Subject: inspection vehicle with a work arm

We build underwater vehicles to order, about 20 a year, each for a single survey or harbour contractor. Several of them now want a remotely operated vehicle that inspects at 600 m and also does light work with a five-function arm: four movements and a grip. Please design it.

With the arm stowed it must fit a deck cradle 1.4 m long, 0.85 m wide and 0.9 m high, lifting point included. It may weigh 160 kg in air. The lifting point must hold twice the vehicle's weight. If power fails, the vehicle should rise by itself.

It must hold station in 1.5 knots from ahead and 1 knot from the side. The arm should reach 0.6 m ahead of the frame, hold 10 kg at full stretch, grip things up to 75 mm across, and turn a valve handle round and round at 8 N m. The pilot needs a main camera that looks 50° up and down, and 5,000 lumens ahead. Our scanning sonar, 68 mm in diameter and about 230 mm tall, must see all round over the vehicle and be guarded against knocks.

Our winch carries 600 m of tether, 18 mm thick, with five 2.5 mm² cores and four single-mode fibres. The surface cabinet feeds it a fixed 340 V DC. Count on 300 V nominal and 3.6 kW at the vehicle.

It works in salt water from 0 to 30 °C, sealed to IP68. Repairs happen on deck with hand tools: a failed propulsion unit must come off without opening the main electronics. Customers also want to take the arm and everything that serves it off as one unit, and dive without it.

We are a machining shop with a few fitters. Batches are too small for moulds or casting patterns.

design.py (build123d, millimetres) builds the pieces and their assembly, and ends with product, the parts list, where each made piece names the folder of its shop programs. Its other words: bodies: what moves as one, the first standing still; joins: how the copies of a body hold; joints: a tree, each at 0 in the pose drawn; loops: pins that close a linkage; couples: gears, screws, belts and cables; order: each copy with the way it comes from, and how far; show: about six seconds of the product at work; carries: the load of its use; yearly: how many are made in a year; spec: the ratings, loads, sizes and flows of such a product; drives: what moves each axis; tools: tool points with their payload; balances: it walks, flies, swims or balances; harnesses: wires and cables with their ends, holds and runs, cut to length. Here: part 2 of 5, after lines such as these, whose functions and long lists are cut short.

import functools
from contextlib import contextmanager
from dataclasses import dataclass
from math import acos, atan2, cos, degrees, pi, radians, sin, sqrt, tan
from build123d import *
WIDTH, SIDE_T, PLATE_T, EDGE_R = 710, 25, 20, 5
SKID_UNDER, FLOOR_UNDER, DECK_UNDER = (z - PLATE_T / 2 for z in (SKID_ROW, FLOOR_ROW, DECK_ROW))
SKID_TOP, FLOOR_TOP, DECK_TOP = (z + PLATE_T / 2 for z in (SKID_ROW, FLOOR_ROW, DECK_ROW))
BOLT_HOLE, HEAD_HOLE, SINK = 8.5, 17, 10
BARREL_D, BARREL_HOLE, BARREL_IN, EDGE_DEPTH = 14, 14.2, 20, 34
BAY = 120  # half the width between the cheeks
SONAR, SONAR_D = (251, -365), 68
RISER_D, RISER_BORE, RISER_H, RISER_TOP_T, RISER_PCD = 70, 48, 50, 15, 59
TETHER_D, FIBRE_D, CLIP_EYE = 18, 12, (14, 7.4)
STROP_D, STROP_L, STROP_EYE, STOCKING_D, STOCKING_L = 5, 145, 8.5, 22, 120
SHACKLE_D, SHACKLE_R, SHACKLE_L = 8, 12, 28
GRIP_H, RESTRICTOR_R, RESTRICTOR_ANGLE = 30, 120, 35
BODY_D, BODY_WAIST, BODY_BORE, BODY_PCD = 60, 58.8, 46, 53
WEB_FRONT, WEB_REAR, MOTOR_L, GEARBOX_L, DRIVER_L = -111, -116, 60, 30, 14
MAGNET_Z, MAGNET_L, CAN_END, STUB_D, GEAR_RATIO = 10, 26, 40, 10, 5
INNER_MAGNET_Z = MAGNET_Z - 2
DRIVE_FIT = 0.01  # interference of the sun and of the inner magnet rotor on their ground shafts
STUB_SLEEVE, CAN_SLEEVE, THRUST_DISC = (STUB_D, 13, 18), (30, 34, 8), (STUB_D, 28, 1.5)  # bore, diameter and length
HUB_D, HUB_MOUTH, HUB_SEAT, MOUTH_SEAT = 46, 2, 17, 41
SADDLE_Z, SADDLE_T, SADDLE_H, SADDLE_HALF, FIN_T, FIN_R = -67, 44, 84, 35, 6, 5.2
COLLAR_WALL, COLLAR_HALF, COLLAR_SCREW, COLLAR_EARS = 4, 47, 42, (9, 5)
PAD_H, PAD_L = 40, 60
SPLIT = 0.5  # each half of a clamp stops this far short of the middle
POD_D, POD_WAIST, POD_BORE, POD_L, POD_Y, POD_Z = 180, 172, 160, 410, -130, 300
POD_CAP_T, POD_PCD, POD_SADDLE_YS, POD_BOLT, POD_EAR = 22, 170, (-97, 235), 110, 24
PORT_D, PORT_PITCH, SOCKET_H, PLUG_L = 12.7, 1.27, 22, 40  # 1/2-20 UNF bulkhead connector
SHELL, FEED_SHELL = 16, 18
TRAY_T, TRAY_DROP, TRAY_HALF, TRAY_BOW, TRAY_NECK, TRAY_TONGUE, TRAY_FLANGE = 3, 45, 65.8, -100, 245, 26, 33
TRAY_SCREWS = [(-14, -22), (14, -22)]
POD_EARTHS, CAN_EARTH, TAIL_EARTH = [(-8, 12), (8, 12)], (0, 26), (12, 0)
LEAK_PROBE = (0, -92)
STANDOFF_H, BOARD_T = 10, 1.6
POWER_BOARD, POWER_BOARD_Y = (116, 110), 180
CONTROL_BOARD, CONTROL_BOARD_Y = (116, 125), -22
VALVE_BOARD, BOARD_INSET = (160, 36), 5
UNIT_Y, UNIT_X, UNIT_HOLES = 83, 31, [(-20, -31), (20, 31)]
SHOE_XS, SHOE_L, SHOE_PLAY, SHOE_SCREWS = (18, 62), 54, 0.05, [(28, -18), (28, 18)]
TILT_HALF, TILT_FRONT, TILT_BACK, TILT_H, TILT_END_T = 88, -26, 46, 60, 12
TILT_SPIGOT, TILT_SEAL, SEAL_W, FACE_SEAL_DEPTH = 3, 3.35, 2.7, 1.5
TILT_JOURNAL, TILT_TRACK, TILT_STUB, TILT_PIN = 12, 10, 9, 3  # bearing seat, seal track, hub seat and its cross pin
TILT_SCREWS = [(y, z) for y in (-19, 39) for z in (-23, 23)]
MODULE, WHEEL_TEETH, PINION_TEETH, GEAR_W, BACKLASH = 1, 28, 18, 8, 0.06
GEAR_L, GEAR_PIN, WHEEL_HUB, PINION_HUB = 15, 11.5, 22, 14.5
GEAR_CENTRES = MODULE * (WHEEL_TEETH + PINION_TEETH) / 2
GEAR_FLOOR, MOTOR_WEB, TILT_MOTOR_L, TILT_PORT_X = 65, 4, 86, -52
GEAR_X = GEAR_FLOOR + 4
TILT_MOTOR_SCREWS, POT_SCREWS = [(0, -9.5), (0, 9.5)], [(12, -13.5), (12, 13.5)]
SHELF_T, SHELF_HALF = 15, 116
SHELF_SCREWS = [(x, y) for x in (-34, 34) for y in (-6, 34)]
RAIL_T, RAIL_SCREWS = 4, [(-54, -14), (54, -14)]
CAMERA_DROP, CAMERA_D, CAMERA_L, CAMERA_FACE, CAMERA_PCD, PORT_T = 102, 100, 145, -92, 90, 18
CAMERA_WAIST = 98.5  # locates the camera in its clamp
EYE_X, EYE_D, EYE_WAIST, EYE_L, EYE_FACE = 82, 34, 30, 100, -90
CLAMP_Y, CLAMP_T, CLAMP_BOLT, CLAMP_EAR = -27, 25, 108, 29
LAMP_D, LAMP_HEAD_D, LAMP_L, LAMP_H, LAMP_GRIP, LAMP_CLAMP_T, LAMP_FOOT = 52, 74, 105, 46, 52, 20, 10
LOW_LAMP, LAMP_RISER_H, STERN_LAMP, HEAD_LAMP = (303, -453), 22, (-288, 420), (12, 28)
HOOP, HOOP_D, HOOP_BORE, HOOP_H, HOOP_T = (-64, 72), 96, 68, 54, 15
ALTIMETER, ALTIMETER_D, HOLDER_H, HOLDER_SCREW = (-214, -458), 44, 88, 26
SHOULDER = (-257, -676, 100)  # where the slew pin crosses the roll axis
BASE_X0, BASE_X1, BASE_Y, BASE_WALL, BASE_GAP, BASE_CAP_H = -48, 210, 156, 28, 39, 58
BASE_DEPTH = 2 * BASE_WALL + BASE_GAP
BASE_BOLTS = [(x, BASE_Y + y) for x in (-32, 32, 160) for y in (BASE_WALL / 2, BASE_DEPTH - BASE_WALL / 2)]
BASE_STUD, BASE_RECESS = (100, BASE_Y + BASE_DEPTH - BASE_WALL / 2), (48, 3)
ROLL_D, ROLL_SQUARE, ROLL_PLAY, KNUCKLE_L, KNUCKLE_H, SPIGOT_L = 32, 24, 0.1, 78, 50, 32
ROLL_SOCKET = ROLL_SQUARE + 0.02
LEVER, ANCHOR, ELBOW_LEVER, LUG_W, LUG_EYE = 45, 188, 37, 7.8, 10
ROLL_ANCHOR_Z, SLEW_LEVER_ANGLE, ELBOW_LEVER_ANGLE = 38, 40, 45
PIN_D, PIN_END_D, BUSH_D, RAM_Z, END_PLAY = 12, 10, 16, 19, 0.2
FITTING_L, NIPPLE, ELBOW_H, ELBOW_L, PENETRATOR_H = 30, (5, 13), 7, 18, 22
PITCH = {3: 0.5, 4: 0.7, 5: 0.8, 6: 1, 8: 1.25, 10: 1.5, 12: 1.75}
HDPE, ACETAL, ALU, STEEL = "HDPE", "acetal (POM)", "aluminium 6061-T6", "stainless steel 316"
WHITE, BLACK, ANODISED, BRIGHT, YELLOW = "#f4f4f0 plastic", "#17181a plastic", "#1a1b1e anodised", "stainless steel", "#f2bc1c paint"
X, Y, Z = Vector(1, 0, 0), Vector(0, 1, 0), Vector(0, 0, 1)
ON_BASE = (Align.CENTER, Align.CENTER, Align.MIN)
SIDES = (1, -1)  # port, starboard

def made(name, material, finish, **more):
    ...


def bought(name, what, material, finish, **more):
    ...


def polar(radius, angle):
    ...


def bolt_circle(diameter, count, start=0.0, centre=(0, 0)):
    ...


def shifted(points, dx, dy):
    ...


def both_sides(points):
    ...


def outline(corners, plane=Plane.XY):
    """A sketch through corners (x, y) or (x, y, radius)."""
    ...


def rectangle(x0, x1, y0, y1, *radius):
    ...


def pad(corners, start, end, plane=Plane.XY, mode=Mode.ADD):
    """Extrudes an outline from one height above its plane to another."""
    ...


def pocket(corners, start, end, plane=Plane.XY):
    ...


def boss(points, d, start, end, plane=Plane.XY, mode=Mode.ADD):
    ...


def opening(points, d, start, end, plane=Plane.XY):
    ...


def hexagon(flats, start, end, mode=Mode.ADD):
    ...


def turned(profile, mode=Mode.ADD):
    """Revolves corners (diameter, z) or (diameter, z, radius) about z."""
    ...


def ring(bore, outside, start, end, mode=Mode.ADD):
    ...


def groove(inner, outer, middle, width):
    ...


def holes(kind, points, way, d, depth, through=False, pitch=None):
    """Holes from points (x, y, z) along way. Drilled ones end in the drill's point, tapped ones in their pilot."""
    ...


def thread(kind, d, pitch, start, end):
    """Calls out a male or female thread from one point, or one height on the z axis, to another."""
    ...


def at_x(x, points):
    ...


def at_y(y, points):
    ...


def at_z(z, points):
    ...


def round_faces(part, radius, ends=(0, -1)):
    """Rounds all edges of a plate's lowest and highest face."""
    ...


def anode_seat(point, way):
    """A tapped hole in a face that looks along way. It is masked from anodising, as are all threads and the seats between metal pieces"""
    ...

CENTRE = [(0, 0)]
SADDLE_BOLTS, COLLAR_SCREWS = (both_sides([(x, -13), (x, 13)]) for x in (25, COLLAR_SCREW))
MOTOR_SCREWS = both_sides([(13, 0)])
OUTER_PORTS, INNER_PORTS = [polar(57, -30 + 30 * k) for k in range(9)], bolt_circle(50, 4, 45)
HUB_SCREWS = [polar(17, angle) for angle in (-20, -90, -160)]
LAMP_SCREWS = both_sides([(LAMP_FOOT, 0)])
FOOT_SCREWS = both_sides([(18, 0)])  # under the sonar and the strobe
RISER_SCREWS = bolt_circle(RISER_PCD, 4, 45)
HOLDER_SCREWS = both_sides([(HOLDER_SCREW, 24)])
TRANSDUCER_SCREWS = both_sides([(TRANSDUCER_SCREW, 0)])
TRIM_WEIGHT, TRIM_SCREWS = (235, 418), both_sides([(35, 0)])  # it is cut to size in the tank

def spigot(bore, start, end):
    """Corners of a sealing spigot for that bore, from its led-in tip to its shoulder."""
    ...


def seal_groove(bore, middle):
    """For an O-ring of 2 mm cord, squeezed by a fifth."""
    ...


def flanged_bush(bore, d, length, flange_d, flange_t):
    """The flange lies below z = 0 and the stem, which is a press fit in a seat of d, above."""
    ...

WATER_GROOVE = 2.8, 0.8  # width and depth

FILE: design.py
@made("Propeller bush", ACETAL, WHITE)
def make_propeller_bush():
    """One for each way of thrust, which its four water-fed pads bear at 0.3 MPa. The thrust discs keep them in the hub."""
    width, depth = WATER_GROOVE
    with BuildPart() as bush:
        add(flanged_bush(STUB_SLEEVE[1] + 0.2, HUB_SEAT, 6.5, THRUST_DISC[1], 2))
        with Locations((0, 0, -2)), PolarLocations(0, 2, angular_range=180):
            Box(30, width, depth, align=ON_BASE, mode=Mode.SUBTRACT)
    return bush.part


@made("Hub bush", ACETAL, WHITE)
def make_hub_bush():
    """With it the magnets lie between two bearings, which may each wear 0.6 before the magnets meet the can"""
    length = MAGNET_Z - HUB_MOUTH
    with BuildPart() as bush:
        turned([(CAN_SLEEVE[1] + 0.3, 0), (MOUTH_SEAT + 0.1, 0), (MOUTH_SEAT + 0.1, length - 0.8), (MOUTH_SEAT - 0.4, length), (CAN_SLEEVE[1] + 0.3, length)])
    return bush.part


def ceramic_ring(bore, d, length):
    """A polished running face that is changed with the bushes, so that the barrier can doesn't wear"""
    with BuildPart() as face:
        ring(bore, d, 0, length)
        chamfer(face.edges().filter_by(GeomType.CIRCLE), 0.3)
    return face.part


@bought("Stub sleeve", "polished alumina pump shaft sleeve 10x13x18", "ceramic", "#e8e2d0 plastic", grams=4)
def make_stub_sleeve():
    return ceramic_ring(*STUB_SLEEVE)


@bought("Can sleeve", "polished alumina pump shaft sleeve 30x34x8", "ceramic", "#e8e2d0 plastic", grams=6)
def make_can_sleeve():
    return ceramic_ring(*CAN_SLEEVE)


@bought("Thrust disc", "lapped alumina pump thrust ring 10x28x1.5", "ceramic", "#e8e2d0 plastic", grams=3)
def make_thrust_disc():
    return ceramic_ring(*THRUST_DISC)


@made("Hub cap", ALU, ANODISED)
def make_hub_cap():
    with BuildPart() as cap:
        turned([(5.5, 0), (28, 0), (28, 3), (15, 11), (9.5, 11), (9.5, 4), (5.5, 4)])
    return cap.part


def half_collar(bore, wall, half, ear, radius):
    """The section of a clamp's lower half, with an ear on each side."""
    with BuildSketch() as section:
        Circle(bore / 2 + wall)
        Rectangle(2 * half, 2 * ear)
        fillet([v for v in section.vertices() if abs(v.X) < half - 1 and v.Y < -1], radius)
        Circle(bore / 2, mode=Mode.SUBTRACT)
        split(bisect_by=Plane.XZ.offset(SPLIT))
    return section.sketch


FIN_ANODE = (FIN_T / 2, 58, 0), X


@made("Thruster saddle", ALU, "aluminium")
def make_thruster_saddle():
    """A fin that stands edge-on to the flow, between its foot and half a collar. With clamp and anode it covers a seventh of the duct."""
    with BuildPart() as saddle:
        with BuildSketch() as section:
            add(half_collar(BODY_WAIST, COLLAR_WALL, COLLAR_HALF, COLLAR_EARS[0], FIN_R), rotation=180)
            add(outline(both_sides([(FIN_T / 2, BODY_D / 2), (FIN_T / 2, SADDLE_H - FIN_T), (SADDLE_HALF, SADDLE_H - FIN_T), (SADDLE_HALF, SADDLE_H)])))
            fillet([v for v in section.vertices() if abs(abs(v.X) - FIN_T / 2) < 0.01], FIN_R)
        extrude(amount=SADDLE_T / 2, both=True)
        holes("drill", at_y(SADDLE_H, SADDLE_BOLTS), -Y, 6.6, FIN_T, True)
        holes("tap", at_y(SPLIT, COLLAR_SCREWS), Y, 5, COLLAR_EARS[0] - SPLIT, True)
        holes("tap", FIN_ANODE[:1], -X, 5, FIN_T, True)
    return saddle.part


@made("Thruster clamp", ALU, "aluminium")
def make_thruster_clamp():
    with BuildPart() as cap:
        extrude(half_collar(BODY_WAIST, COLLAR_WALL, COLLAR_HALF, COLLAR_EARS[1], FIN_R), SADDLE_T / 2, both=True)
        holes("drill", at_y(-SPLIT, COLLAR_SCREWS), -Y, 5.5, COLLAR_EARS[1] - SPLIT, True)
    return cap.part


@made("Thruster pad", HDPE, WHITE)
def make_thruster_pad():
    with BuildPart() as block:
        pad(rectangle(-SADDLE_HALF, SADDLE_HALF, -PAD_L / 2, PAD_L / 2, 4), 0, PAD_H)
        holes("drill", at_z(PAD_H, SADDLE_BOLTS), -Z, 6.6, PAD_H, True)
    return block.part


THRUSTER_MOTOR = "brushless motor 45 x 60, 300 V 450 W, 11000 rpm, with Hall sensors"
THRUSTER_GEARBOX = "planetary gearbox 42 mm, 5:1, 3 N m"
COUPLING = "magnet coupling, eight encapsulated NdFeB poles on steel yokes, 4 N m"


@bought("Motor stator", THRUSTER_MOTOR, "steel", "blackened steel", grams=330)
def make_motor_stator():
    with BuildPart() as stator:
        turned([(6.05, 0), (44.9, 0), (45.9, 0.5), (45.9, MOTOR_L), (6.05, MOTOR_L), (6.05, MOTOR_L - 6), (23, MOTOR_L - 6), (23, 11), (6.05, 11)])
        holes("tap", at_z(0, MOTOR_SCREWS), Z, 4, 7.5)
    return stator.part


@bought("Motor rotor", THRUSTER_MOTOR, "steel", "steel", grams=130)
def make_motor_rotor():
    """The shaft's tail lies open in the rear shield, and stands on an anvil pin while the sun is pressed on"""
    with BuildPart() as rotor:
        boss(CENTRE, 6, 3.1, MOTOR_L + 10)
        boss(CENTRE, 22, 11.1, MOTOR_L - 6.1)
    return rotor.part


@bought("Gearbox ring", THRUSTER_GEARBOX, "steel", "steel", grams=130)
def make_gearbox_ring():
    with BuildPart() as case:
        turned([(34, 0), (42, 0), (42, GEARBOX_L), (8.05, GEARBOX_L), (8.05, 18), (34, 18)])
    return case.part


@bought("Gearbox sun", THRUSTER_GEARBOX, "steel", "steel", grams=5)
def make_gearbox_sun():
    with BuildPart() as sun:
        ring(6 - DRIVE_FIT, 10, 1, 10)
    return sun.part


@bought("Gearbox carrier", THRUSTER_GEARBOX, "steel", "steel", grams=95)
def make_gearbox_carrier():
    end = INNER_MAGNET_Z + MAGNET_L - 3 - WEB_FRONT - MOTOR_L
    with BuildPart() as carrier:
        turned([(10.4, 0.2), (33.6, 0.2), (33.6, 17.9), (8, 17.9), (8, end), (0, end), (0, 11), (10.4, 11)])
        pocket(rectangle(3, 5, -4, 4), end - MAGNET_L + 3, end)  # driving flat
    return carrier.part


@bought("Inner magnet rotor", COUPLING, "steel", "nickel", grams=85)
def make_inner_magnet_rotor():
    with BuildPart() as rotor:
        ring(8 - DRIVE_FIT, 25, 0, MAGNET_L)
        pad(rectangle(3, 5, -4, 4), 0, MAGNET_L)
    return rotor.part


@bought("Outer magnet ring", COUPLING, "steel", "nickel", grams=95)
def make_outer_magnet_ring():
    with BuildPart() as magnets:
        ring(31, 40.1, 0, MAGNET_L)
    return magnets.part


@bought("Thruster driver", "potted brushless driver 300 V (200 to 450) 3 A, non-regenerating, RS-485, plugs onto the motor", "epoxy", "#20502c plastic", grams=45)
def make_thruster_driver():
    with BuildPart() as driver:
        boss(CENTRE, 44, -DRIVER_L, 0)
        boss(CENTRE, 13, 0, WEB_FRONT - WEB_REAR)  # socket for the phases and Hall sensors
        opening(MOTOR_SCREWS, 4.5, -DRIVER_L, 0)
    return driver.part


@bought("Penetrator", "subsea cable gland M12x1.5 for 7 mm cable, with face seal", STEEL, BRIGHT, grams=22)
def make_penetrator():
    with BuildPart() as gland:
        turned([(0, -8), (12, -8), (12, 0), (15, 0), (15, PENETRATOR_H - 4), (11, PENETRATOR_H), (0, PENETRATOR_H)])
        hexagon(17, 0, 6)
        opening(CENTRE, 7, -8, PENETRATOR_H)
        thread("male", 12, 1.5, 0, -8)
    return gland.part


# ---------------------------------------------------------------- electronics pod
POD_SHOULDERS = [y - POD_Y - side * (SIDE_T / 2 + 0.3) for side, y in zip(SIDES, POD_SADDLE_YS)]


@made("Pod tube", ALU, ANODISED)
def make_pod_tube():
    """The shoulders of its waist lie against the two saddles. At 600 m the wall bears 87 MPa, and a third of its buckling pressure."""
    with BuildPart() as tube:
        turned([(POD_BORE + 1.6, 0), (POD_D, 0), (POD_D, POD_L), (POD_BORE + 1.6, POD_L), (POD_BORE, POD_L - 2.5), (POD_BORE, 2.5)])
        ring(POD_WAIST, POD_D, *POD_SHOULDERS, Mode.SUBTRACT)
        holes("tap", at_z(0, bolt_circle(POD_PCD, 6)), Z, 5, 12)
        holes("tap", at_z(POD_L, bolt_circle(POD_PCD, 6)), -Z, 5, 12)
    return tube.part


POD_SEALS, POD_ANODE = (-8, -17), ((0, -45, POD_CAP_T), Z)


def pod_cap(ports, tray_screws):
    with BuildPart() as cap:
        turned([(140, -24), *spigot(POD_BORE, -24, 0), (POD_D, 0), (POD_D, POD_CAP_T - 0.5), (POD_D - 1, POD_CAP_T), (0, POD_CAP_T), (0, 0), (140, 0)])
        for z in POD_SEALS:
            groove(POD_BORE - 5.6, POD_BORE, z, 4.2)
        holes("drill", at_z(POD_CAP_T, bolt_circle(POD_PCD, 6)), -Z, 5.5, POD_CAP_T, True)
        holes("tap", at_z(POD_CAP_T, ports), -Z, PORT_D, POD_CAP_T, True, PORT_PITCH)  # 1/2-20 UNF
        if tray_screws:
            holes("tap", at_z(0, tray_screws), Z, 5, 11)
            holes("tap", at_z(0, POD_EARTHS), Z, 4, 9)
            anode_seat(*POD_ANODE)
    return cap.part


@made("Pod bow cap", ALU, ANODISED)
def make_pod_bow_cap():
    return pod_cap(OUTER_PORTS + INNER_PORTS, [])


@made("Pod stern cap", ALU, ANODISED)
def make_pod_stern_cap():
    return pod_cap(OUTER_PORTS, TRAY_SCREWS)


POD_FOOT, POD_SADDLE_HALF = POD_Z - FLOOR_TOP, POD_BOLT + 16
POD_BARRELS = both_sides([(POD_BOLT, BARREL_IN), (POD_BOLT, POD_FOOT - BARREL_IN)])


@made("Pod saddle", HDPE, WHITE)
def make_pod_saddle():
    """Its foot is at y = POD_FOOT. Barrel nuts keep the screws short, so that little plastic shrinks under them in cold water."""
    half, screws = SIDE_T / 2, both_sides([(POD_BOLT, 0)])
    with BuildPart() as block:
        pad(rectangle(-POD_SADDLE_HALF, POD_SADDLE_HALF, SPLIT, POD_FOOT, 2), -half, half)
        opening(CENTRE, POD_WAIST, -half, half)
        holes("drill", at_z(half, POD_BARRELS), -Z, BARREL_HOLE, SIDE_T, True)
        holes("drill", at_y(SPLIT, screws), Y, BOLT_HOLE, EDGE_DEPTH)
        holes("drill", at_y(POD_FOOT, screws), -Y, BOLT_HOLE, EDGE_DEPTH)
    return block.part


@made("Pod clamp", HDPE, WHITE)
def make_pod_clamp():
    with BuildPart() as cap:
        extrude(half_collar(POD_WAIST, 10, POD_SADDLE_HALF, POD_EAR, 6.5), SIDE_T / 2, both=True)
        holes("drill", at_y(-SPLIT, both_sides([(POD_BOLT, 0)])), -Y, BOLT_HOLE, POD_EAR - SPLIT, True)
    return cap.part


TRAY_SIDE = [(TRAY_HALF, TRAY_BOW, 5), (TRAY_HALF, TRAY_NECK, 5), (TRAY_TONGUE, TRAY_NECK, 3)]


@made("Tray", "aluminium 5052-H32", "aluminium")
def make_tray():
    """It hangs on the stern cap by its tongue, and rests on the tube's wall by two heat shoes."""
    end = POD_Y + POD_L
    with BuildPart() as tray:
        pad(both_sides([*TRAY_SIDE, (TRAY_TONGUE, end - 10)]), 0, TRAY_T)
        pad([(end - 10, 0), (end, 0, 2 * TRAY_T + 1), (end, TRAY_FLANGE), (end - TRAY_T, TRAY_FLANGE), (end - TRAY_T, TRAY_T, TRAY_T + 1), (end - 10, TRAY_T)],
            -TRAY_TONGUE, TRAY_TONGUE, Plane.YZ)
        holes("drill", at_y(end, shifted(TRAY_SCREWS, 0, TRAY_DROP)), -Y, 5.5, TRAY_T, True)
        holes("drill", at_z(TRAY_T, TRAY_STANDOFFS), -Z, 4.2, TRAY_T, True)
        holes("tap", at_z(TRAY_T, TRAY_UNIT_SCREWS), -Z, 3, TRAY_T, True)
        holes("tap", at_z(TRAY_T, [LEAK_PROBE]), -Z, 5, TRAY_T, True)
        holes("drill", at_z(TRAY_T, TRAY_SHOE_SCREWS), -Z, 3.4, TRAY_T, True)
        holes("sink", at_z(TRAY_T, TRAY_SHOE_SCREWS), -Z, 6.8, 0)
    return tray.part


@made("Heat shoe", ALU, ANODISED)
def make_heat_shoe():
    """One under the converter and one under the multiplexer, bedded in heat paste. Each lies on the tube's wall with 28 cm2.

    The converter's 18 W reach the sea through 0.4 K/W, or 1.3 with the wall left dry. The origin is on the pod's axis.
    """
    top = -TRAY_DROP
    with BuildPart() as shoe:
        pad(rectangle(*SHOE_XS, -POD_BORE / 2, top), -SHOE_L / 2, SHOE_L / 2)
        Cylinder(POD_BORE / 2 - SHOE_PLAY, SHOE_L, mode=Mode.INTERSECT)
        fillet(shoe.edges().filter_by(Axis.Z), 1)
        holes("tap", at_y(top, SHOE_SCREWS), -Y, 3, 9)
    return shoe.part


def board_holes(size):
    return [(sx * (size[0] / 2 - BOARD_INSET), sy * (size[1] / 2 - BOARD_INSET)) for sx in SIDES for sy in SIDES]


TRAY_STANDOFFS = shifted(board_holes(POWER_BOARD), 0, POWER_BOARD_Y) + shifted(board_holes(CONTROL_BOARD), 0, CONTROL_BOARD_Y)
TRAY_SHOE_SCREWS = both_sides(shifted(SHOE_SCREWS, 0, UNIT_Y))
TRAY_UNIT_SCREWS = [p for side in SIDES for p in shifted(UNIT_HOLES, side * UNIT_X, UNIT_Y)]


def bare_board(size):
    with BuildPart() as board:
        Box(*size, BOARD_T, align=ON_BASE)
        opening(board_holes(size), 3.2, 0, BOARD_T)
    return board.part


@made("Power board", "FR4", "green")
def make_power_board():
    return bare_board(POWER_BOARD)


@made("Control board", "FR4", "green")
def make_control_board():
    return bare_board(CONTROL_BOARD)


@made("Valve board", "FR4", "green")
def make_valve_board():
    return bare_board(VALVE_BOARD)


UNIT_H = 20


def flanged_unit():
    with BuildPart() as unit:
        pad(rectangle(-26, 26, -36, 36, 3), 0, 3)
        pad(rectangle(-26, 26, -26, 26, 2), 3, UNIT_H)
        opening(UNIT_HOLES, 3.4, 0, 3)
    return unit.part


@bought("Converter", "isolated DC-DC converter, 300 V (200 to 450) in, 24 V 200 W out", "aluminium", "aluminium", grams=160)
def make_converter():
    return flanged_unit()


@bought("Multiplexer", "fibre multiplexer 24 V 5 W, three video and two RS-485 channels", "aluminium", "#30508c paint", grams=110)
def make_multiplexer():
    return flanged_unit()


def port_fitting(d, height):
    """A body with a hexagon and a face-sealed 1/2-20 UNF stem."""
    boss(CENTRE, PORT_D, -12, 0)
    hexagon(19, 0, 8)
    boss(CENTRE, d, 8, height)
    thread("male", PORT_D, PORT_PITCH, 0, -12)


def subsea_socket(shell=SHELL):
    with BuildPart() as socket:
        port_fitting(shell, SOCKET_H)
        thread("male", shell, 1.5, SOCKET_H, SOCKET_H - 12)
    return socket.part


def subsea_plug(shell=SHELL):
    """Its locking sleeve screws over the socket, whose mouth is at z = 0."""
    with BuildPart() as plug:
        turned([(shell, -10), (shell + 4, -10), (shell + 4, 12, 2), (16, 12), (16, 26), (14, PLUG_L), (0, PLUG_L), (0, 0), (shell, 0)])
        thread("female", shell, 1.5, -10, 0)
    return plug.part


@bought("Bulkhead socket", "subsea micro circular bulkhead connector 1/2-20 UNF, 6 contacts, 300 bar, with face seal and leads", STEEL, BRIGHT, grams=40)
def make_bulkhead_socket():
    return subsea_socket()


@bought("Power socket", "subsea circular bulkhead connector 1/2-20 UNF, 5 female contacts 600 V 10 A, 300 bar, with face seal and leads", STEEL, BRIGHT, grams=40)
def make_power_socket():
    return subsea_socket()


@bought("Optical socket", "subsea single-mode optical bulkhead connector 1/2-20 UNF, 300 bar, with face seal and pigtail", STEEL, BRIGHT, grams=40)
def make_optical_socket():
    return subsea_socket()


@bought("Signal plug", "subsea micro circular cable connector, 6 contacts, 300 bar, moulded on, with locking sleeve", "polyurethane", BLACK, grams=18)
def make_signal_plug():
    return subsea_plug()


@bought("Power plug", "subsea circular cable connector, 5 male contacts 600 V 10 A, 300 bar, moulded on, with locking sleeve", "polyurethane", BLACK, grams=20)
def make_power_plug():
    return subsea_plug()


@bought("Optical plug", "subsea single-mode optical cable connector, 300 bar, moulded on, with locking sleeve", "polyurethane", BLACK, grams=25)
def make_optical_plug():
    return subsea_plug()


@bought("Tilt socket", "subsea micro circular bulkhead connector 1/2-20 UNF, 8 contacts, 300 bar, with face seal and leads", STEEL, BRIGHT, grams=40)
def make_tilt_socket():
    return subsea_socket()


@bought("Tilt plug", "subsea micro circular cable connector, 8 contacts, 300 bar, moulded on, with locking sleeve", "polyurethane", BLACK, grams=18)
def make_tilt_plug():
    return subsea_plug()


# The pump's lead stays on the pod when the skid comes off, so its free end is the female one.
@bought("Pump socket", "subsea circular bulkhead connector 1/2-20 UNF, 5 male contacts 600 V 10 A, 300 bar, with face seal and leads", STEEL, BRIGHT, grams=40)
def make_pump_socket():
    return subsea_socket()


@bought("Pump plug", "subsea circular cable connector, 5 female contacts 600 V 10 A, 300 bar, moulded on, with locking sleeve", "polyurethane", BLACK, grams=20)
def make_pump_plug():
    return subsea_plug()


# The feed has a larger shell and a key of its own, so that it mates with no drive's connector. At both its ends the live half is the female one.
@bought("Feed outlet socket", "subsea keyed bulkhead connector 1/2-20 UNF, shell 18, 5 female contacts 600 V 15 A, 300 bar, with face seal and leads", STEEL, BRIGHT, grams=45)
def make_feed_outlet_socket():
    return subsea_socket(FEED_SHELL)


@bought("Feed inlet socket", "subsea keyed bulkhead connector 1/2-20 UNF, shell 18, 5 male contacts 600 V 15 A, 300 bar, with face seal and leads", STEEL, BRIGHT, grams=45)
def make_feed_inlet_socket():
    return subsea_socket(FEED_SHELL)


@bought("Male feed plug", "subsea keyed cable connector, shell 18, 5 male contacts 600 V 15 A, 300 bar, moulded on, with locking sleeve", "polyurethane", BLACK, grams=23)
def make_male_feed_plug():
    return subsea_plug(FEED_SHELL)


@bought("Female feed plug", "subsea keyed cable connector, shell 18, 5 female contacts 600 V 15 A, 300 bar, moulded on, with locking sleeve", "polyurethane", BLACK, grams=23)
def make_female_feed_plug():
    return subsea_plug(FEED_SHELL)


FEED_OUTLET, FEED_INLET, TILT_SIGNAL = (make_feed_outlet_socket, make_male_feed_plug), (make_feed_inlet_socket, make_female_feed_plug), (make_tilt_socket, make_tilt_plug)
SIGNAL, POWER, OPTICAL = (make_bulkhead_socket, make_signal_plug), (make_power_socket, make_power_plug), (make_optical_socket, make_optical_plug)
PUMP_INLET = make_pump_socket, make_pump_plug
PROBE_HEAD = 6


@bought("Leak probe", "two-electrode water probe M5, with leads", "acetal", BLACK, grams=3)
def make_leak_probe():
    """Its tip stands 1 above the bottom of the pod, and finds 10 ml of water."""
    with BuildPart() as probe:
        boss(CENTRE, 4, TRAY_DROP - TRAY_T - POD_BORE / 2 + 1, 0)
        boss(CENTRE, 5, -6, 0)
        hexagon(8, 0, PROBE_HEAD)
        thread("male", 5, PITCH[5], 0, -6)
    return probe.part


@bought("Depth sensor", "pressure transmitter 100 bar, 24 V, 4 to 20 mA out, 1/2-20 UNF, with face seal and leads", STEEL, BRIGHT, grams=70)
def make_depth_sensor():
    with BuildPart() as sensor:
        port_fitting(18, 30)
        opening(CENTRE, 4, 24, 30)
    return sensor.part


@bought("Vent plug", "vent plug 1/2-20 UNF with face seal", STEEL, BRIGHT, grams=30)
def make_vent_plug():
    with BuildPart() as plug:
        port_fitting(12, 12)
    return plug.part


TETHER_GLAND = "potted tether gland M24x1.5 for 18 mm cable, with face seal and moulded bend restrictor"


@bought("Tether grip", TETHER_GLAND, STEEL, BRIGHT, grams=190)
def make_tether_grip():
    with BuildPart() as grip:
        turned([(0, -18), (24, -18), (24, 0), (32, 0), (32, GRIP_H), (0, GRIP_H)])
        hexagon(36, 0, 10)
        opening(CENTRE, TETHER_D, -18, GRIP_H)
        thread("male", 24, 1.5, 0, -18)
    return grip.part


RESTRICTOR_TIP = Pos(0, RESTRICTOR_R, GRIP_H) * Rot(-RESTRICTOR_ANGLE, 0, 0) * Pos(0, -RESTRICTOR_R, 0)


@bought("Bend restrictor", TETHER_GLAND, "TPU", "#f2bc1c plastic", grams=25)
def make_bend_restrictor():
    """A tapered sleeve that spreads the bend at the gland's mouth. The service loop leans it to port"""
    with BuildPart() as sleeve:
        for k, d in enumerate((31, 28, 25, 23, 21)):
            with BuildSketch(Plane(Pos(0, RESTRICTOR_R, GRIP_H) * Rot(-RESTRICTOR_ANGLE * k / 4, 0, 0) * Pos(0, -RESTRICTOR_R, 0))):
                Circle(d / 2)
        loft()
        with Locations((0, RESTRICTOR_R, GRIP_H)):
            Torus(RESTRICTOR_R, TETHER_D / 2, rotation=(0, 90, 0), mode=Mode.SUBTRACT)
    return sleeve.part


SHACKLE = "forged D shackle 8 mm with screw pin, 25 kN breaking"
SHACKLE_HALF = SHACKLE_R + SHACKLE_D / 2 + 0.2


@bought("Shackle", SHACKLE, STEEL, BRIGHT, grams=48)
def make_shackle():
    """The origin is the centre of its bow"""
    with BuildPart() as shackle:
        with BuildSketch(), Locations((SHACKLE_R, 0)):
            Circle(SHACKLE_D / 2)
        revolve(axis=Axis.Y, revolution_arc=180)
        boss(both_sides([(SHACKLE_R, 0)]), SHACKLE_D, 0, SHACKLE_L)
        ear = 2 * (SHACKLE_HALF - SHACKLE_R)
        for start in (-SHACKLE_HALF, SHACKLE_HALF - ear):
            boss([(0, SHACKLE_L)], 2 * SHACKLE_D, start, start + ear, Plane.YZ)
        holes("drill", [(SHACKLE_HALF, 0, SHACKLE_L)], -X, SHACKLE_D + 0.3, ear, True)
        holes("tap", [(ear - SHACKLE_HALF, 0, SHACKLE_L)], -X, SHACKLE_D, ear, True)
    return shackle.part


@bought("Shackle pin", "screw pin M8 for the 8 mm shackle, with an eye for seizing wire", STEEL, BRIGHT, grams=17)
def make_shackle_pin():
    """It is drawn up until its collar bears on the shackle's ear, and then seized with wire."""
    tip = -2 * SHACKLE_HALF - 1
    with BuildPart() as pin:
        turned([(0, tip), (SHACKLE_D - 1.5, tip), (SHACKLE_D, tip + 0.75), (SHACKLE_D, 0), (13, 0), (13, 3), (0, 3)])
        pad(both_sides([(6, 3), (6, 14, 5)]), -2, 2, Plane.XZ)
        opening([(0, 9)], 4, -2, 2, Plane.XZ)
        thread("male", SHACKLE_D, PITCH[SHACKLE_D], tip + 12, tip)
    return pin.part


STOCKING_OFFSET = (STOCKING_D + STROP_D) / 2 - 1.5


@bought("Tether stocking", "stainless lace-up cable stocking for 18 mm cable, with a 5 mm wire strop swaged round a solid thimble, 10 kN", STEEL, "blackened steel", grams=110)
def make_tether_stocking():
    """Takes the tether's pull to the shackle, so that the service loop down to the junction can stays slack. Its eye is at the origin."""
    half = SHACKLE_R - SHACKLE_D / 2 - 0.5
    with BuildPart() as stocking:
        boss(CENTRE, 28, -STROP_D / 2, STROP_D / 2, Plane.XZ)
        boss(CENTRE, 16, -half, half, Plane.XZ)  # the thimble fills the shackle's jaw
        boss(CENTRE, STROP_D - 0.2, 10, STROP_L + 30)
        boss(CENTRE, 9, 22, 46)  # ferrule
        boss([(0, STOCKING_OFFSET)], STOCKING_D, STROP_L, STROP_L + STOCKING_L)
        opening([(0, STOCKING_OFFSET)], TETHER_D, STROP_L, STROP_L + STOCKING_L)
        opening(CENTRE, STROP_EYE, -half, half, Plane.XZ)
    return stocking.part


# ---------------------------------------------------------------- camera head
TILT_SECTION = rectangle(TILT_FRONT, TILT_BACK, -TILT_H / 2, TILT_H / 2)
TILT_ANODE = (40, TILT_BACK, 17), Y


def gear_room(grow=0.0):
    return rectangle(-18 - grow, 39 + grow, -18 - grow, 18 + grow, 12 + grow)

@made("Tilt body", ALU, ANODISED)
def make_tilt_body():
    with BuildPart() as body:
        pad(TILT_SECTION, -TILT_HALF, TILT_HALF, Plane.YZ)
        pocket(gear_room(), GEAR_FLOOR, TILT_HALF, Plane.YZ)
        pocket(gear_room(), -TILT_HALF, -GEAR_FLOOR, Plane.YZ)
        holes("drill", [(GEAR_FLOOR, 0, 0)], -X, 15, 2 * GEAR_FLOOR, True)
        holes("flat", [(-GEAR_FLOOR, GEAR_CENTRES, 0)], X, 27, 2 * GEAR_FLOOR - MOTOR_WEB)
        holes("ream", [(GEAR_FLOOR, GEAR_CENTRES, 0)], -X, 12, MOTOR_WEB, True)
        holes("drill", at_x(GEAR_FLOOR, shifted(TILT_MOTOR_SCREWS, GEAR_CENTRES, 0)), -X, 3.4, MOTOR_WEB, True)
        holes("tap", at_x(-GEAR_FLOOR, POT_SCREWS), X, 3, 7)
        for side in SIDES:
            holes("tap", at_x(side * TILT_HALF, TILT_SCREWS), -X * side, 4, 11)
            with BuildSketch(Plane.YZ.offset(side * TILT_HALF)):  # the O-ring's groove
                add(outline(gear_room(TILT_SEAL + SEAL_W / 2)))
                add(outline(gear_room(TILT_SEAL - SEAL_W / 2)), mode=Mode.SUBTRACT)
            extrude(amount=-side * FACE_SEAL_DEPTH, mode=Mode.SUBTRACT)
        holes("tap", at_z(-TILT_H / 2, SHELF_SCREWS), Z, 5, 12)
        holes("tap", at_z(TILT_H / 2, RAIL_SCREWS), -Z, 5, 10)
        holes("tap", [(TILT_PORT_X, TILT_BACK, 0)], -Y, PORT_D, 13, True, PORT_PITCH)
        anode_seat(*TILT_ANODE)
    return body.part


@made("Tilt end plate", ALU, ANODISED)
def make_tilt_end_plate():
    """It seats metal to metal on the body, and its spigot centres it in the gear room."""
    with BuildPart() as plate:
        pad(TILT_SECTION, 0, TILT_END_T)
        pad(gear_room(-0.04), -TILT_SPIGOT, 0)
        holes("flat", [(0, 0, -TILT_SPIGOT)], Z, 18, 6)  # clears the bearing's inner ring
        holes("drill", [(0, 0, -TILT_SPIGOT)], Z, TILT_TRACK + 0.2, TILT_SPIGOT + TILT_END_T, True)  # backs the seal to within 0.1 of the shaft
        holes("bore", [(0, 0, -TILT_SPIGOT)], Z, 20.99, 5)  # bearing 6801, N7
        holes("bore", [(0, 0, TILT_END_T)], -Z, 22, 6)  # shaft seal 10 x 22 x 6
        holes("drill", at_z(0, TILT_SCREWS), Z, 4.5, TILT_END_T, True)
    return plate.part


@bought("Tilt gasket", "O-ring 57 x 2 NBR 70, laid in its groove", "rubber NBR", "black rubber", grams=0.7)
def make_tilt_gasket():
    with BuildPart() as seal:
        path = outline(gear_room(TILT_SEAL)).wire()
        with BuildSketch(Plane(path @ 0, z_dir=path % 0)):
            Circle(1)
        sweep(path=path)
    return seal.part


TILT_SHOULDER = TILT_HALF - TILT_SPIGOT
SHAFT_SHOULDER = TILT_SHOULDER - 0.15  # end play
HUB_L, HUB_PIN = 18, 13


JOURNAL_END, TRACK_END, SHAFT_END = TILT_HALF + 2.5, BAY - HUB_L - 1, BAY - 0.5


@made("Tilt shaft", STEEL, BRIGHT)
def make_tilt_shaft():
    """Each end steps down twice: the bearing passes clear over the seal's ground track, and the seal's lip clear over the pin hole"""
    end = [(TILT_JOURNAL, SHAFT_SHOULDER), (TILT_JOURNAL, JOURNAL_END - 0.5), (TILT_JOURNAL - 0.6, JOURNAL_END), (TILT_TRACK, JOURNAL_END), (TILT_TRACK, TRACK_END),
           (TILT_STUB - 0.04, TRACK_END + 0.9), (TILT_STUB - 0.04, SHAFT_END - 0.8), (TILT_STUB - 1, SHAFT_END), (0, SHAFT_END)]
    with BuildPart() as shaft:
        turned([*[(d, -z) for d, z in reversed(end)], (13.9, -SHAFT_SHOULDER), (13.9, GEAR_FLOOR), (14.03, GEAR_FLOOR + 1), (14.03, SHAFT_SHOULDER - 0.5), (13.6, SHAFT_SHOULDER), *end])
        holes("ream", [(TILT_STUB / 2, 0, side * (BAY - HUB_PIN)) for side in SIDES], -X, TILT_PIN, TILT_STUB, True)
        holes("ream", [(7.02, 0, GEAR_X + GEAR_PIN)], -X, 4, 14.04, True)
    return shaft.part


@made("Tilt hub", STEEL, BRIGHT)
def make_tilt_hub():
    with BuildPart() as hub:
        turned([(TILT_STUB, 0), (46, 0), (46, 8), (22, 8), (22, HUB_L - 0.5), (21, HUB_L), (TILT_STUB, HUB_L)])
        holes("tap", at_z(0, HUB_SCREWS), Z, 5, 8, True)
        holes("ream", [(11, 0, HUB_PIN)], -X, TILT_PIN, 22, True)
    return hub.part


def spur_gear(teeth, bore, hub):
    """Involute teeth of 20 degrees, with a tooth on the x axis."""
    pitch_r = MODULE * teeth / 2
    base, root, tip = pitch_r * cos(radians(20)), pitch_r - 1.25 * MODULE, pitch_r + MODULE

    def half_angle(r):
        roll = acos(min(base / r, 1))
        return degrees((pi * MODULE / 2 - BACKLASH) / (2 * pitch_r) + tan(radians(20)) - radians(20) - tan(roll) + roll)

    start = max(base, root)
    with BuildPart() as gear:
        with BuildSketch():
            with BuildLine():
                for angle in (360 * k / teeth for k in range(teeth)):
                    for side in SIDES:
                        ThreePointArc(*[polar(r, angle + side * half_angle(r)) for r in (start, (start + tip) / 2, tip)])
                        Line(*[polar(r, angle + side * half_angle(start)) for r in (root, start)])
                    ThreePointArc(*[polar(tip, angle + k * half_angle(tip)) for k in (-1, 0, 1)])
                    ThreePointArc(*[polar(root, angle + a) for a in (half_angle(start), 180 / teeth, 360 / teeth - half_angle(start))])
            make_face()
        extrude(amount=GEAR_W)
        boss(CENTRE, hub, GEAR_W, GEAR_L)
        opening(CENTRE, bore, 0, GEAR_L)
    return gear.part


WHEEL_BORE, PINION_BORE = 14, 6


@made("Tilt wheel", "phosphor bronze", "bronze")
def make_tilt_wheel():
    with BuildPart() as wheel:
        add(spur_gear(WHEEL_TEETH, WHEEL_BORE, WHEEL_HUB))
        holes("ream", [(WHEEL_HUB / 2, 0, GEAR_PIN)], -X, 4, WHEEL_HUB, True)
    return wheel.part


@made("Tilt pinion", "alloy steel 42CrMo4", "steel")
def make_tilt_pinion():
    with BuildPart() as pinion:
        add(spur_gear(PINION_TEETH, PINION_BORE, PINION_HUB))
        holes("tap", [(PINION_HUB / 2, 0, GEAR_PIN)], -X, 4, 5.2, True)
    return pinion.part


TILT_MOTOR = "DC gear motor 26 mm, 24 V 8 W, 530:1, 4 N m, 5 rpm, with a 24 V 2 W holding brake on leads of its own"
TILT_POT = "hollow-shaft potentiometer 10k"


@bought("Tilt motor", TILT_MOTOR, "steel", "steel", grams=210)
def make_tilt_motor():
    with BuildPart() as motor:
        turned([(0, -TILT_MOTOR_L), (26, -TILT_MOTOR_L), (26, 0), (11.95, 0), (11.95, 3), (6.05, 3), (6.05, -6), (10, -6), (10, -10), (0, -10)])
        holes("tap", at_z(0, TILT_MOTOR_SCREWS), -Z, 3, 5.5)
    return motor.part


@bought("Tilt motor shaft", TILT_MOTOR, "steel", "steel", grams=10)
def make_tilt_motor_shaft():
    with BuildPart() as shaft:
        boss(CENTRE, 5.98, -7, 22)
        pocket(rectangle(2.5, 4, -3, 3), 8, 22)  # for the set screw
        boss(CENTRE, 9.8, -9.9, -6.1)
    return shaft.part


@bought("Tilt potentiometer", TILT_POT, "PBT", "#30508c plastic", grams=12)
def make_tilt_potentiometer():
    with BuildPart() as case:
        pad([(0, -10), (11, -17.5, 2), (16, -14, 2), (10, 0), (16, 14, 2), (11, 17.5, 2), (0, 10)], 0, 2)
        boss(CENTRE, 28, 0, 9)
        opening(CENTRE, 18.1, 0, 9)
        opening(POT_SCREWS, 3.2, 0, 2)
    return case.part


@bought("Potentiometer rotor", TILT_POT, "PBT", WHITE, grams=2)
def make_potentiometer_rotor():
    with BuildPart() as rotor:
        ring(13.85, 18, 0.5, 9)
    return rotor.part


@bought("Bearing inner ring", "BEARING 6801", "steel", "steel")
def make_bearing_inner_ring():
    with BuildPart() as race:
        ring(12, 14.9, 0, 5)
    return race.part


@bought("Bearing outer ring", "BEARING 6801", "steel", "steel")
def make_bearing_outer_ring():
    with BuildPart() as race:
        turned([(15, 0.3), (18.2, 0.3), (18.2, 0), (21, 0), (21, 5), (18.2, 5), (18.2, 4.7), (15, 4.7)])
    return race.part


@bought("Shaft seal", "rotary pressure seal 10x22x6, 100 bar", "rubber NBR", "black rubber", grams=3)
def make_shaft_seal():
    with BuildPart() as seal:
        turned([(TILT_TRACK + 1, 0), (22, 0), (22, 6), (19, 6), (19, 2), (TILT_TRACK + 3, 2), (TILT_TRACK + 2, 5.5), (TILT_TRACK - 0.2, 5)])
    return seal.part


@made("Camera shelf", HDPE, WHITE)
def make_camera_shelf():
    with BuildPart() as shelf:
        pad(rectangle(-SHELF_HALF, SHELF_HALF, -52, 44, 12), 0, SHELF_T)
        round_faces(shelf, 3)
        holes("drill", at_z(SHELF_T, SHELF_SCREWS), -Z, 5.5, SHELF_T, True)
        holes("drill", at_z(SHELF_T, both_sides([(CLAMP_BOLT, CLAMP_Y)])), -Z, 6.6, SHELF_T, True)
    return shelf.part


CLAMP_H = CAMERA_DROP - TILT_H / 2 - SHELF_T


def camera_seats():
    opening(CENTRE, CAMERA_WAIST, -CLAMP_T / 2, CLAMP_T / 2)
    opening(both_sides([(EYE_X, 0)]), EYE_WAIST, -CLAMP_T / 2, CLAMP_T / 2)


@made("Camera saddle", HDPE, WHITE)
def make_camera_saddle():
    with BuildPart() as block:
        pad(rectangle(-SHELF_HALF, SHELF_HALF, SPLIT, CLAMP_H, 2), -CLAMP_T / 2, CLAMP_T / 2)
        camera_seats()
        opening(both_sides([(64, 36)]), 22, -CLAMP_T / 2, CLAMP_T / 2)
        opening(both_sides([(90, 39)]), 16, -CLAMP_T / 2, CLAMP_T / 2)
        holes("drill", at_y(CLAMP_H, both_sides([(CLAMP_BOLT, 0)])), -Y, 6.6, CLAMP_H - SPLIT, True)
    return block.part


@made("Camera clamp", HDPE, WHITE)
def make_camera_clamp():
    with BuildPart() as cap:
        pad(both_sides([(SHELF_HALF, -SPLIT, 2), (SHELF_HALF, -CLAMP_EAR, 2), (68, -CLAMP_EAR, 20), (32, -63, 40)]), -CLAMP_T / 2, CLAMP_T / 2)
        camera_seats()
        holes("drill", at_y(-SPLIT, both_sides([(CLAMP_BOLT, 0)])), -Y, 6.6, CLAMP_EAR - SPLIT, True)
    return cap.part


CAMERA_BORE, CAMERA_STEP, CAMERA_ANODE = 80, -101, ((0, 36, -CAMERA_L), -Z)


@made("Camera housing", ALU, "aluminium")
def make_camera_housing():
    with BuildPart() as housing:
        turned([(0, -CAMERA_L), (CAMERA_D - 10, -CAMERA_L), (CAMERA_D, 5 - CAMERA_L), (CAMERA_D, 0), (CAMERA_BORE + 1.2, 0), (CAMERA_BORE, -1.5),
                (CAMERA_BORE, CAMERA_STEP), (60, CAMERA_STEP), (60, 12 - CAMERA_L), (0, 12 - CAMERA_L)])
        groove(CAMERA_WAIST, CAMERA_D, CAMERA_FACE - CLAMP_Y, CLAMP_T + 0.4)
        holes("tap", at_z(0, bolt_circle(CAMERA_PCD, 6)), -Z, 4, 12)
        holes("tap", [(0, 0, -CAMERA_L)], Z, 12, 12, True, 1.5)
        anode_seat(*CAMERA_ANODE)
    return housing.part


@made("Camera port", "acrylic", "clear")
def make_camera_port():
    with BuildPart() as port:
        turned([(0, -10), *spigot(CAMERA_BORE, -10, 0), (CAMERA_D + 8, 0), (CAMERA_D + 8, PORT_T - 3), (CAMERA_D + 2, PORT_T), (0, PORT_T)])
        seal_groove(CAMERA_BORE, -5.5)
        holes("drill", at_z(PORT_T, bolt_circle(CAMERA_PCD, 6)), -Z, 4.5, PORT_T, True)
    return port.part


@made("Camera bezel", STEEL, BRIGHT)
def make_camera_bezel():
    with BuildPart() as bezel:
        ring(78, CAMERA_D + 2, 0, 2)
        opening(bolt_circle(CAMERA_PCD, 6), 4.5, 0, 2)
    return bezel.part


@bought("Camera module", "colour zoom camera 24 V 5 W in a round chassis 80 x 90, with lead", "ABS", "#1a2030 plastic", grams=320)
def make_camera_module():
    with BuildPart() as camera:
        pad(rectangle(-25, 25, -28, 28, 4), 0, 84)
        boss(CENTRE, CAMERA_BORE - 0.2, 0, 5)
        boss(CENTRE, CAMERA_BORE - 0.2, 80, 90)
        turned([(0, 88), (24, 87), (40, 84), (46, 84), (62, 90), (0, 90)], Mode.SUBTRACT)
    return camera.part


SMALL_CAMERA = "subsea bullet camera 34 x 100, 24 V 2 W, 1000 m, with moulded lead"
LAMP = "subsea LED lamp 24 V 22 W, 2000 lm, 1000 m, with moulded lead"


@bought("Small camera", SMALL_CAMERA, "titanium", "#55585c paint", grams=220)
def make_small_camera():
    with BuildPart() as camera:
        turned([(0, -EYE_L), (12, -EYE_L), (16, 10 - EYE_L), (EYE_D, 12 - EYE_L), (EYE_D, -1), (EYE_D - 2, 0), (26, 0), (26, -5), (0, -5)])
        groove(EYE_WAIST, EYE_D, EYE_FACE - CLAMP_Y, CLAMP_T + 0.2)  # for its clamp
    return camera.part


@bought("Small camera lens", SMALL_CAMERA, "glass", "#0c1018 plastic", grams=4)
def make_small_camera_lens():
    with BuildPart() as lens:
        turned([(0, -5), (26, -5), (26, -3), (12, -3), (8, -1.5), (0, -1)])
    return lens.part


@bought("Lamp", LAMP, "aluminium", ANODISED, grams=430)
def make_lamp():
    with BuildPart() as lamp:
        turned([(0, -LAMP_L), (12, -LAMP_L), (18, 14 - LAMP_L), (LAMP_D, 14 - LAMP_L, 5), (LAMP_D, -40), (LAMP_HEAD_D, -32, 3),
                (LAMP_HEAD_D, 0, 3), (52, 0), (46, -4), (46, -12), (0, -12)])
        with Locations((0, 0, -12)), PolarLocations(LAMP_HEAD_D / 2 + 2, 12):
            Cylinder(3.5, 24, mode=Mode.SUBTRACT)  # grip flutes of the bezel
    return lamp.part


@bought("Lamp reflector", LAMP, "aluminium", "chrome", grams=15)
def make_lamp_reflector():
    with BuildPart() as reflector:
        turned([(20, -12), (46, -12), (46, -4.5), (42, -4.5), (20, -8)])
    return reflector.part


@bought("Lamp emitter", LAMP, "glass", "#e8c040 plastic", grams=5)
def make_lamp_emitter():
    with BuildPart() as emitter:
        turned([(0, -12), (20, -12), (20, -5, 2), (0, -5)])
    return emitter.part


PINCH_Y, PINCH_HALF = 38, 15


@made("Lamp clamp", HDPE, WHITE)
def make_lamp_clamp():
    """A slit collar on a foot."""
    with BuildPart() as clamp:
        with BuildSketch() as section:
            Circle(LAMP_D / 2 + 12)
            Rectangle(40, LAMP_H, align=(Align.CENTER, Align.MAX))
            Rectangle(2 * PINCH_HALF, PINCH_Y + 14, align=(Align.CENTER, Align.MIN))
            fillet([v for v in section.vertices() if 20 < abs(v.Y) < 40], 4.5)
            Circle(LAMP_D / 2, mode=Mode.SUBTRACT)
            Rectangle(4.4, 60, align=(Align.CENTER, Align.MIN), mode=Mode.SUBTRACT)
        extrude(amount=LAMP_CLAMP_T / 2, both=True)
        holes("tap", at_y(-LAMP_H, LAMP_SCREWS), Y, 5, 15)
        holes("drill", [(PINCH_HALF, PINCH_Y + 6, 0)], -X, 5.5, 2 * PINCH_HALF, True)
    return clamp.part


@made("Lamp riser", HDPE, WHITE)
def make_lamp_riser():
    with BuildPart() as block:
        pad(rectangle(-20, 20, -12, 12, 4), 0, LAMP_RISER_H)
        holes("drill", at_z(LAMP_RISER_H, LAMP_SCREWS), -Z, 5.5, LAMP_RISER_H, True)
    return block.part


@made("Lamp rail", STEEL, BRIGHT)
def make_lamp_rail():
    feet = shifted(LAMP_SCREWS, *HEAD_LAMP) + shifted(LAMP_SCREWS, *HOOP)
    with BuildPart() as rail:
        pad([(-90, -25, 3), (90, -25, 3), (90, 8, 3), (38, 8, 5), (38, 42, 5), (-14, 42, 5), (-14, 8, 5), (-40, 8, 5), (-40, 85, 5), (-90, 85, 5)], 0, RAIL_T)
        opening(RAIL_SCREWS, 5.5, 0, RAIL_T)
        holes("drill", at_z(0, feet), Z, 5.5, RAIL_T, True)
        holes("sink", at_z(0, feet), Z, 11.2, 0)
    return rail.part


@made("Instrument hoop", HDPE, WHITE)
def make_instrument_hoop():
    with BuildPart() as hoop:
        with BuildSketch() as section:
            Circle(HOOP_D / 2)
            RectangleRounded(44, HOOP_H, 4, align=(Align.CENTER, Align.MAX))
            fillet([v for v in section.vertices() if -HOOP_D / 2 < v.Y < -20], 6.5)
            Circle(HOOP_BORE / 2, mode=Mode.SUBTRACT)
        extrude(amount=HOOP_T / 2, both=True)
        round_faces(hoop, 3)
        holes("tap", at_y(-HOOP_H, LAMP_SCREWS), Y, 5, 14)
    return hoop.part


# ---------------------------------------------------------------- sensors
SONAR_UNIT = "scanning sonar head 68 x 228, 24 V 4 W, RS-485, with a connector port in its foot"
STROBE_UNIT = "subsea xenon strobe beacon 50 x 240 with its own cells"
ALTIMETER_SEAT, ALTIMETER_L, KNOB_Z = 60, 185, 45


@made("Sonar riser", ACETAL, BLACK)
def make_sonar_riser():
    """Lifts the sonar's window over the strobe and the fallen bail. The sonar's plug is reached from below, through the bore"""
    with BuildPart() as riser:
        boss(CENTRE, RISER_D, 0, RISER_H)
        opening(CENTRE, RISER_BORE, 0, RISER_H - RISER_TOP_T)
        holes("drill", at_z(RISER_H, CENTRE), -Z, 23, RISER_TOP_T, True)
        holes("drill", at_z(RISER_H, FOOT_SCREWS), -Z, 5.5, RISER_TOP_T, True)
        holes("tap", at_z(0, RISER_SCREWS), Z, 5, 15)
    return riser.part


@bought("Sonar", SONAR_UNIT, "aluminium", "#2a5878 paint", grams=1000)
def make_sonar():
    with BuildPart() as sonar:
        boss(CENTRE, SONAR_D, 0, 196)
        holes("tap", at_z(0, FOOT_SCREWS), Z, 5, 12)
        holes("tap", at_z(0, CENTRE), Z, PORT_D, 14, pitch=PORT_PITCH)
    return sonar.part


@bought("Sonar boot", SONAR_UNIT, "polyurethane", BLACK, grams=120)
def make_sonar_boot():
    with BuildPart() as boot:
        turned([(0, 196), (SONAR_D, 196), (SONAR_D, 232, 6), (0, 232)])
    return boot.part


@bought("Strobe", STROBE_UNIT, "acetal", WHITE, grams=550)
def make_strobe():
    with BuildPart() as strobe:
        turned([(0, 0), (50, 0), (50, 150), (60, 150, 2), (60, 170, 2), (0, 170)])
        holes("tap", at_z(0, FOOT_SCREWS), Z, 5, 12)
    return strobe.part


@bought("Strobe lens", STROBE_UNIT, "glass", "#5a3c14 plastic", grams=60)
def make_strobe_lens():
    with BuildPart() as lens:
        boss(CENTRE, 50, 170, 208)
    return lens.part


@bought("Strobe cap", STROBE_UNIT, "PC", "#c0302c plastic", grams=30)
def make_strobe_cap():
    with BuildPart() as cap:
        turned([(0, 208), (50, 208), (48, 242, 5), (0, 242)])
    return cap.part


@made("Altimeter holder", ACETAL, BLACK)
def make_altimeter_holder():
    with BuildPart() as holder:
        pad(rectangle(-38, 38, -33, 33, 6), 0, HOLDER_H)
        opening(CENTRE, ALTIMETER_D + 0.2, 0, ALTIMETER_SEAT)
        holes("tap", at_z(HOLDER_H, HOLDER_SCREWS), -Z, 6, 18)
        holes("tap", [(0, -33, KNOB_Z)], Y, 5, 12, True)
    return holder.part


@bought("Altimeter", "echo-sounding altimeter 44 x 185 for a remote transducer, 24 V 2 W, RS-485, with moulded leads", "acetal", BLACK, grams=480)
def make_altimeter():
    with BuildPart() as altimeter:
        turned([(0, -ALTIMETER_L), (ALTIMETER_D, -ALTIMETER_L, 6), (ALTIMETER_D, 0, 1), (0, 0)])
        for k in range(7):
            groove(ALTIMETER_D - 4, ALTIMETER_D, -78 - 12 * k, 4)
    return altimeter.part


TRANSDUCER_D, TRANSDUCER_H, TRANSDUCER_FLANGE = 28, 30, 4


@bought("Altimeter transducer", "echo transducer 500 kHz, 6 degree beam, 1000 m, with moulded lead", "polyurethane", BLACK, grams=60)
def make_altimeter_transducer():
    """It hangs under the floor, and sounds through the skid's window behind the arm"""
    with BuildPart() as transducer:
        pad(rectangle(-27, 27, -15, 15, 8), 0, TRANSDUCER_FLANGE)
        turned([(0, 0), (TRANSDUCER_D, 0), (TRANSDUCER_D, TRANSDUCER_H, 2), (0, TRANSDUCER_H)])
        opening(TRANSDUCER_SCREWS, 5.5, 0, TRANSDUCER_FLANGE)
    return transducer.part


@bought("Clamp knob", "thumb screw M5x16 with red knob", STEEL, "#c0302c plastic", grams=12)
def make_clamp_knob():
    with BuildPart() as knob:
        turned([(0, 0), (4, 0), (5, 0.5), (5, 16), (18, 16), (18, 23, 2), (0, 23)])
        thread("male", 5, PITCH[5], 16, 0)
    return knob.part


@bought("Trim weight", "lead trim weight 1 kg", "lead", "grey paint", grams=1000)
def make_trim_weight():
    with BuildPart() as weight:
        pad(rectangle(-52, 52, -22, 22, 6), 0, 20)
        opening(TRIM_SCREWS, 6.6, 0, 20)
    return weight.part


@bought("Anode", "zinc disc anode 50 mm", "zinc", "zinc", grams=150)
def make_anode():
    with BuildPart() as anode:
        turned([(6.6, 0), (50, 0), (42, 12), (6.6, 12)])
    return anode.part


ANODE_SEAT = 5


@bought("Button anode", "zinc button anode 24 mm", "zinc", "zinc", grams=25)
def make_button_anode():
    """One for each group of metal that the plastic frame insulates from the rest"""
    with BuildPart() as anode:
        turned([(6.4, 0), (24, 0), (21, 10), (11, 10), (11, ANODE_SEAT), (6.4, ANODE_SEAT)])
    return anode.part


# ---------------------------------------------------------------- arm: shoulder and link
BASE_DROP = SHOULDER[2] - SKID_TOP
CRANK_Y = BASE_Y + BASE_DEPTH / 2
ROLL_PIN_YS = KNUCKLE_L - SPIGOT_L + 10, CRANK_Y + 12  # the pins only hold the shaft lengthwise
CRANK_HUB, CRANK_HALF, KNUCKLE_ANODE = 44, BASE_GAP / 2 - END_PLAY, ((0, 34, -KNUCKLE_H / 2), -Z)


@made("Arm base", ACETAL, BLACK)
def make_arm_base():
    """A channel whose two walls are the lower halves of the roll bearings."""
    with BuildPart() as base:
        pad(rectangle(BASE_X0, BASE_X1, BASE_Y, BASE_Y + BASE_DEPTH), -BASE_DROP, 0)
        pocket(rectangle(BASE_X0, BASE_X1, BASE_Y + BASE_WALL, BASE_Y + BASE_WALL + BASE_GAP), 12 - BASE_DROP, 0)
        opening(CENTRE, ROLL_SQUARE + ROLL_PLAY, -BASE_Y - BASE_DEPTH, -CRANK_Y, Plane.XZ)
        opening(CENTRE, ROLL_D + ROLL_PLAY, -CRANK_Y, -BASE_Y, Plane.XZ)
        opening(CENTRE, BASE_RECESS[0], -BASE_Y - BASE_RECESS[1], -BASE_Y, Plane.XZ)
        holes("drill", at_z(0, [*BASE_BOLTS, BASE_STUD]), -Z, BOLT_HOLE, BASE_DROP, True)
    return base.part


def base_cap(journal, bolts):
    pad(rectangle(BASE_X0, BASE_X1, 0, BASE_CAP_H), -BASE_WALL / 2, BASE_WALL / 2)
    opening(CENTRE, journal + ROLL_PLAY, -BASE_WALL / 2, BASE_WALL / 2)
    holes("ream", [(ANCHOR, ROLL_ANCHOR_Z, BASE_WALL / 2)], -Z, PIN_D, BASE_WALL, True)
    holes("drill", [(x, BASE_CAP_H, 0) for x, _ in bolts], -Y, BOLT_HOLE, BASE_CAP_H, True)


@made("Base cap", ACETAL, BLACK)
def make_base_cap():
    with BuildPart() as cap:
        base_cap(ROLL_D, BASE_BOLTS[::2])
        opening(CENTRE, BASE_RECESS[0], BASE_WALL / 2 - BASE_RECESS[1], BASE_WALL / 2)
    return cap.part


@made("Rear base cap", ACETAL, BLACK)
def make_rear_base_cap():
    with BuildPart() as cap:
        base_cap(ROLL_SQUARE, [*BASE_BOLTS[::2], BASE_STUD])
    return cap.part


@made("Base pillar", ACETAL, BLACK)
def make_base_pillar():
    """A stud clamps it between the base and the vehicle's floor. Floor and skid floor then take the arm's 105 N m as 700 N in their planes."""
    with BuildPart() as pillar:
        ring(8.2, BASE_WALL, 0, FLOOR_UNDER - SHOULDER[2] - BASE_CAP_H)
    return pillar.part


def square(flats):
    return rectangle(-flats / 2, flats / 2, -flats / 2, flats / 2)


ROLL_START, ROLL_SHOULDER, ROLL_END = KNUCKLE_L - SPIGOT_L + 1, BASE_Y + BASE_RECESS[1] - 0.3, BASE_Y + BASE_DEPTH
ROLL_BLANK = [(0, ROLL_START), (ROLL_D - 4, ROLL_START), (ROLL_D - 0.08, ROLL_START + 2), (ROLL_D - 0.08, KNUCKLE_L), (38, KNUCKLE_L), (38, ROLL_SHOULDER),
              (ROLL_D - 0.08, ROLL_SHOULDER), (ROLL_D - 0.08, CRANK_Y + CRANK_HALF - 2), (ROLL_D - 3, CRANK_Y + CRANK_HALF - 0.5),
              (ROLL_SQUARE - 0.08, CRANK_Y + CRANK_HALF - 0.5), (ROLL_SQUARE - 0.08, ROLL_END - 1), (ROLL_SQUARE - 2, ROLL_END), (0, ROLL_END)]


@made("Roll shaft", ALU, ANODISED)
def make_roll_shaft():
    """Its two squares pass the 226 N m at which the cylinder's relief opens, at 79 MPa of shear and 40 MPa on their flats"""
    with BuildPart() as shaft:
        turned(ROLL_BLANK)
        for start, end in ((ROLL_START, KNUCKLE_L), (CRANK_Y - BASE_GAP / 2, ROLL_END)):
            with BuildSketch(Plane.XY.offset(start)):
                Circle(ROLL_D)
                add(outline(square(ROLL_SQUARE - 0.04)), mode=Mode.SUBTRACT)
            extrude(amount=end - start, mode=Mode.SUBTRACT)
        holes("ream", [(ROLL_SQUARE / 2, 0, z) for z in ROLL_PIN_YS], -X, 6, ROLL_SQUARE, True)
    return shaft.part


@made("Roll crank", STEEL, BRIGHT)
def make_roll_crank():
    """Its blade is broad at the root, where the cylinder at its relief pressure bends it with 131 MPa."""
    with BuildPart() as crank:
        with BuildSketch() as blade:
            add(outline([(-CRANK_HUB / 2, 0), (-27, 25, 20), (-8, LEVER + 9, 8), (9, LEVER + 9, 8), (9, LEVER - 6, 6), (1, LEVER - 14, 6), (1, 0)]))
            Circle(CRANK_HUB / 2)
            for corner, radius in (((-CRANK_HUB / 2, 0, 0), 40), ((1, CRANK_HUB / 2, 0), 5.5)):
                fillet(blade.vertices().sort_by_distance(corner)[0], radius)
        extrude(amount=LUG_W / 2, both=True)
        boss(CENTRE, CRANK_HUB, -CRANK_HALF, CRANK_HALF)
        holes("bore", [(0, 0, CRANK_HALF)], -Z, ROLL_SQUARE, 2 * CRANK_HALF, True)
        pocket(square(ROLL_SOCKET), -CRANK_HALF, CRANK_HALF)
        holes("ream", [(0, LEVER, LUG_W / 2)], -Z, LUG_EYE, LUG_W, True)
        holes("ream", [(CRANK_HUB / 2, 0, CRANK_Y - ROLL_PIN_YS[1])], -X, 6, CRANK_HUB, True)
    return crank.part
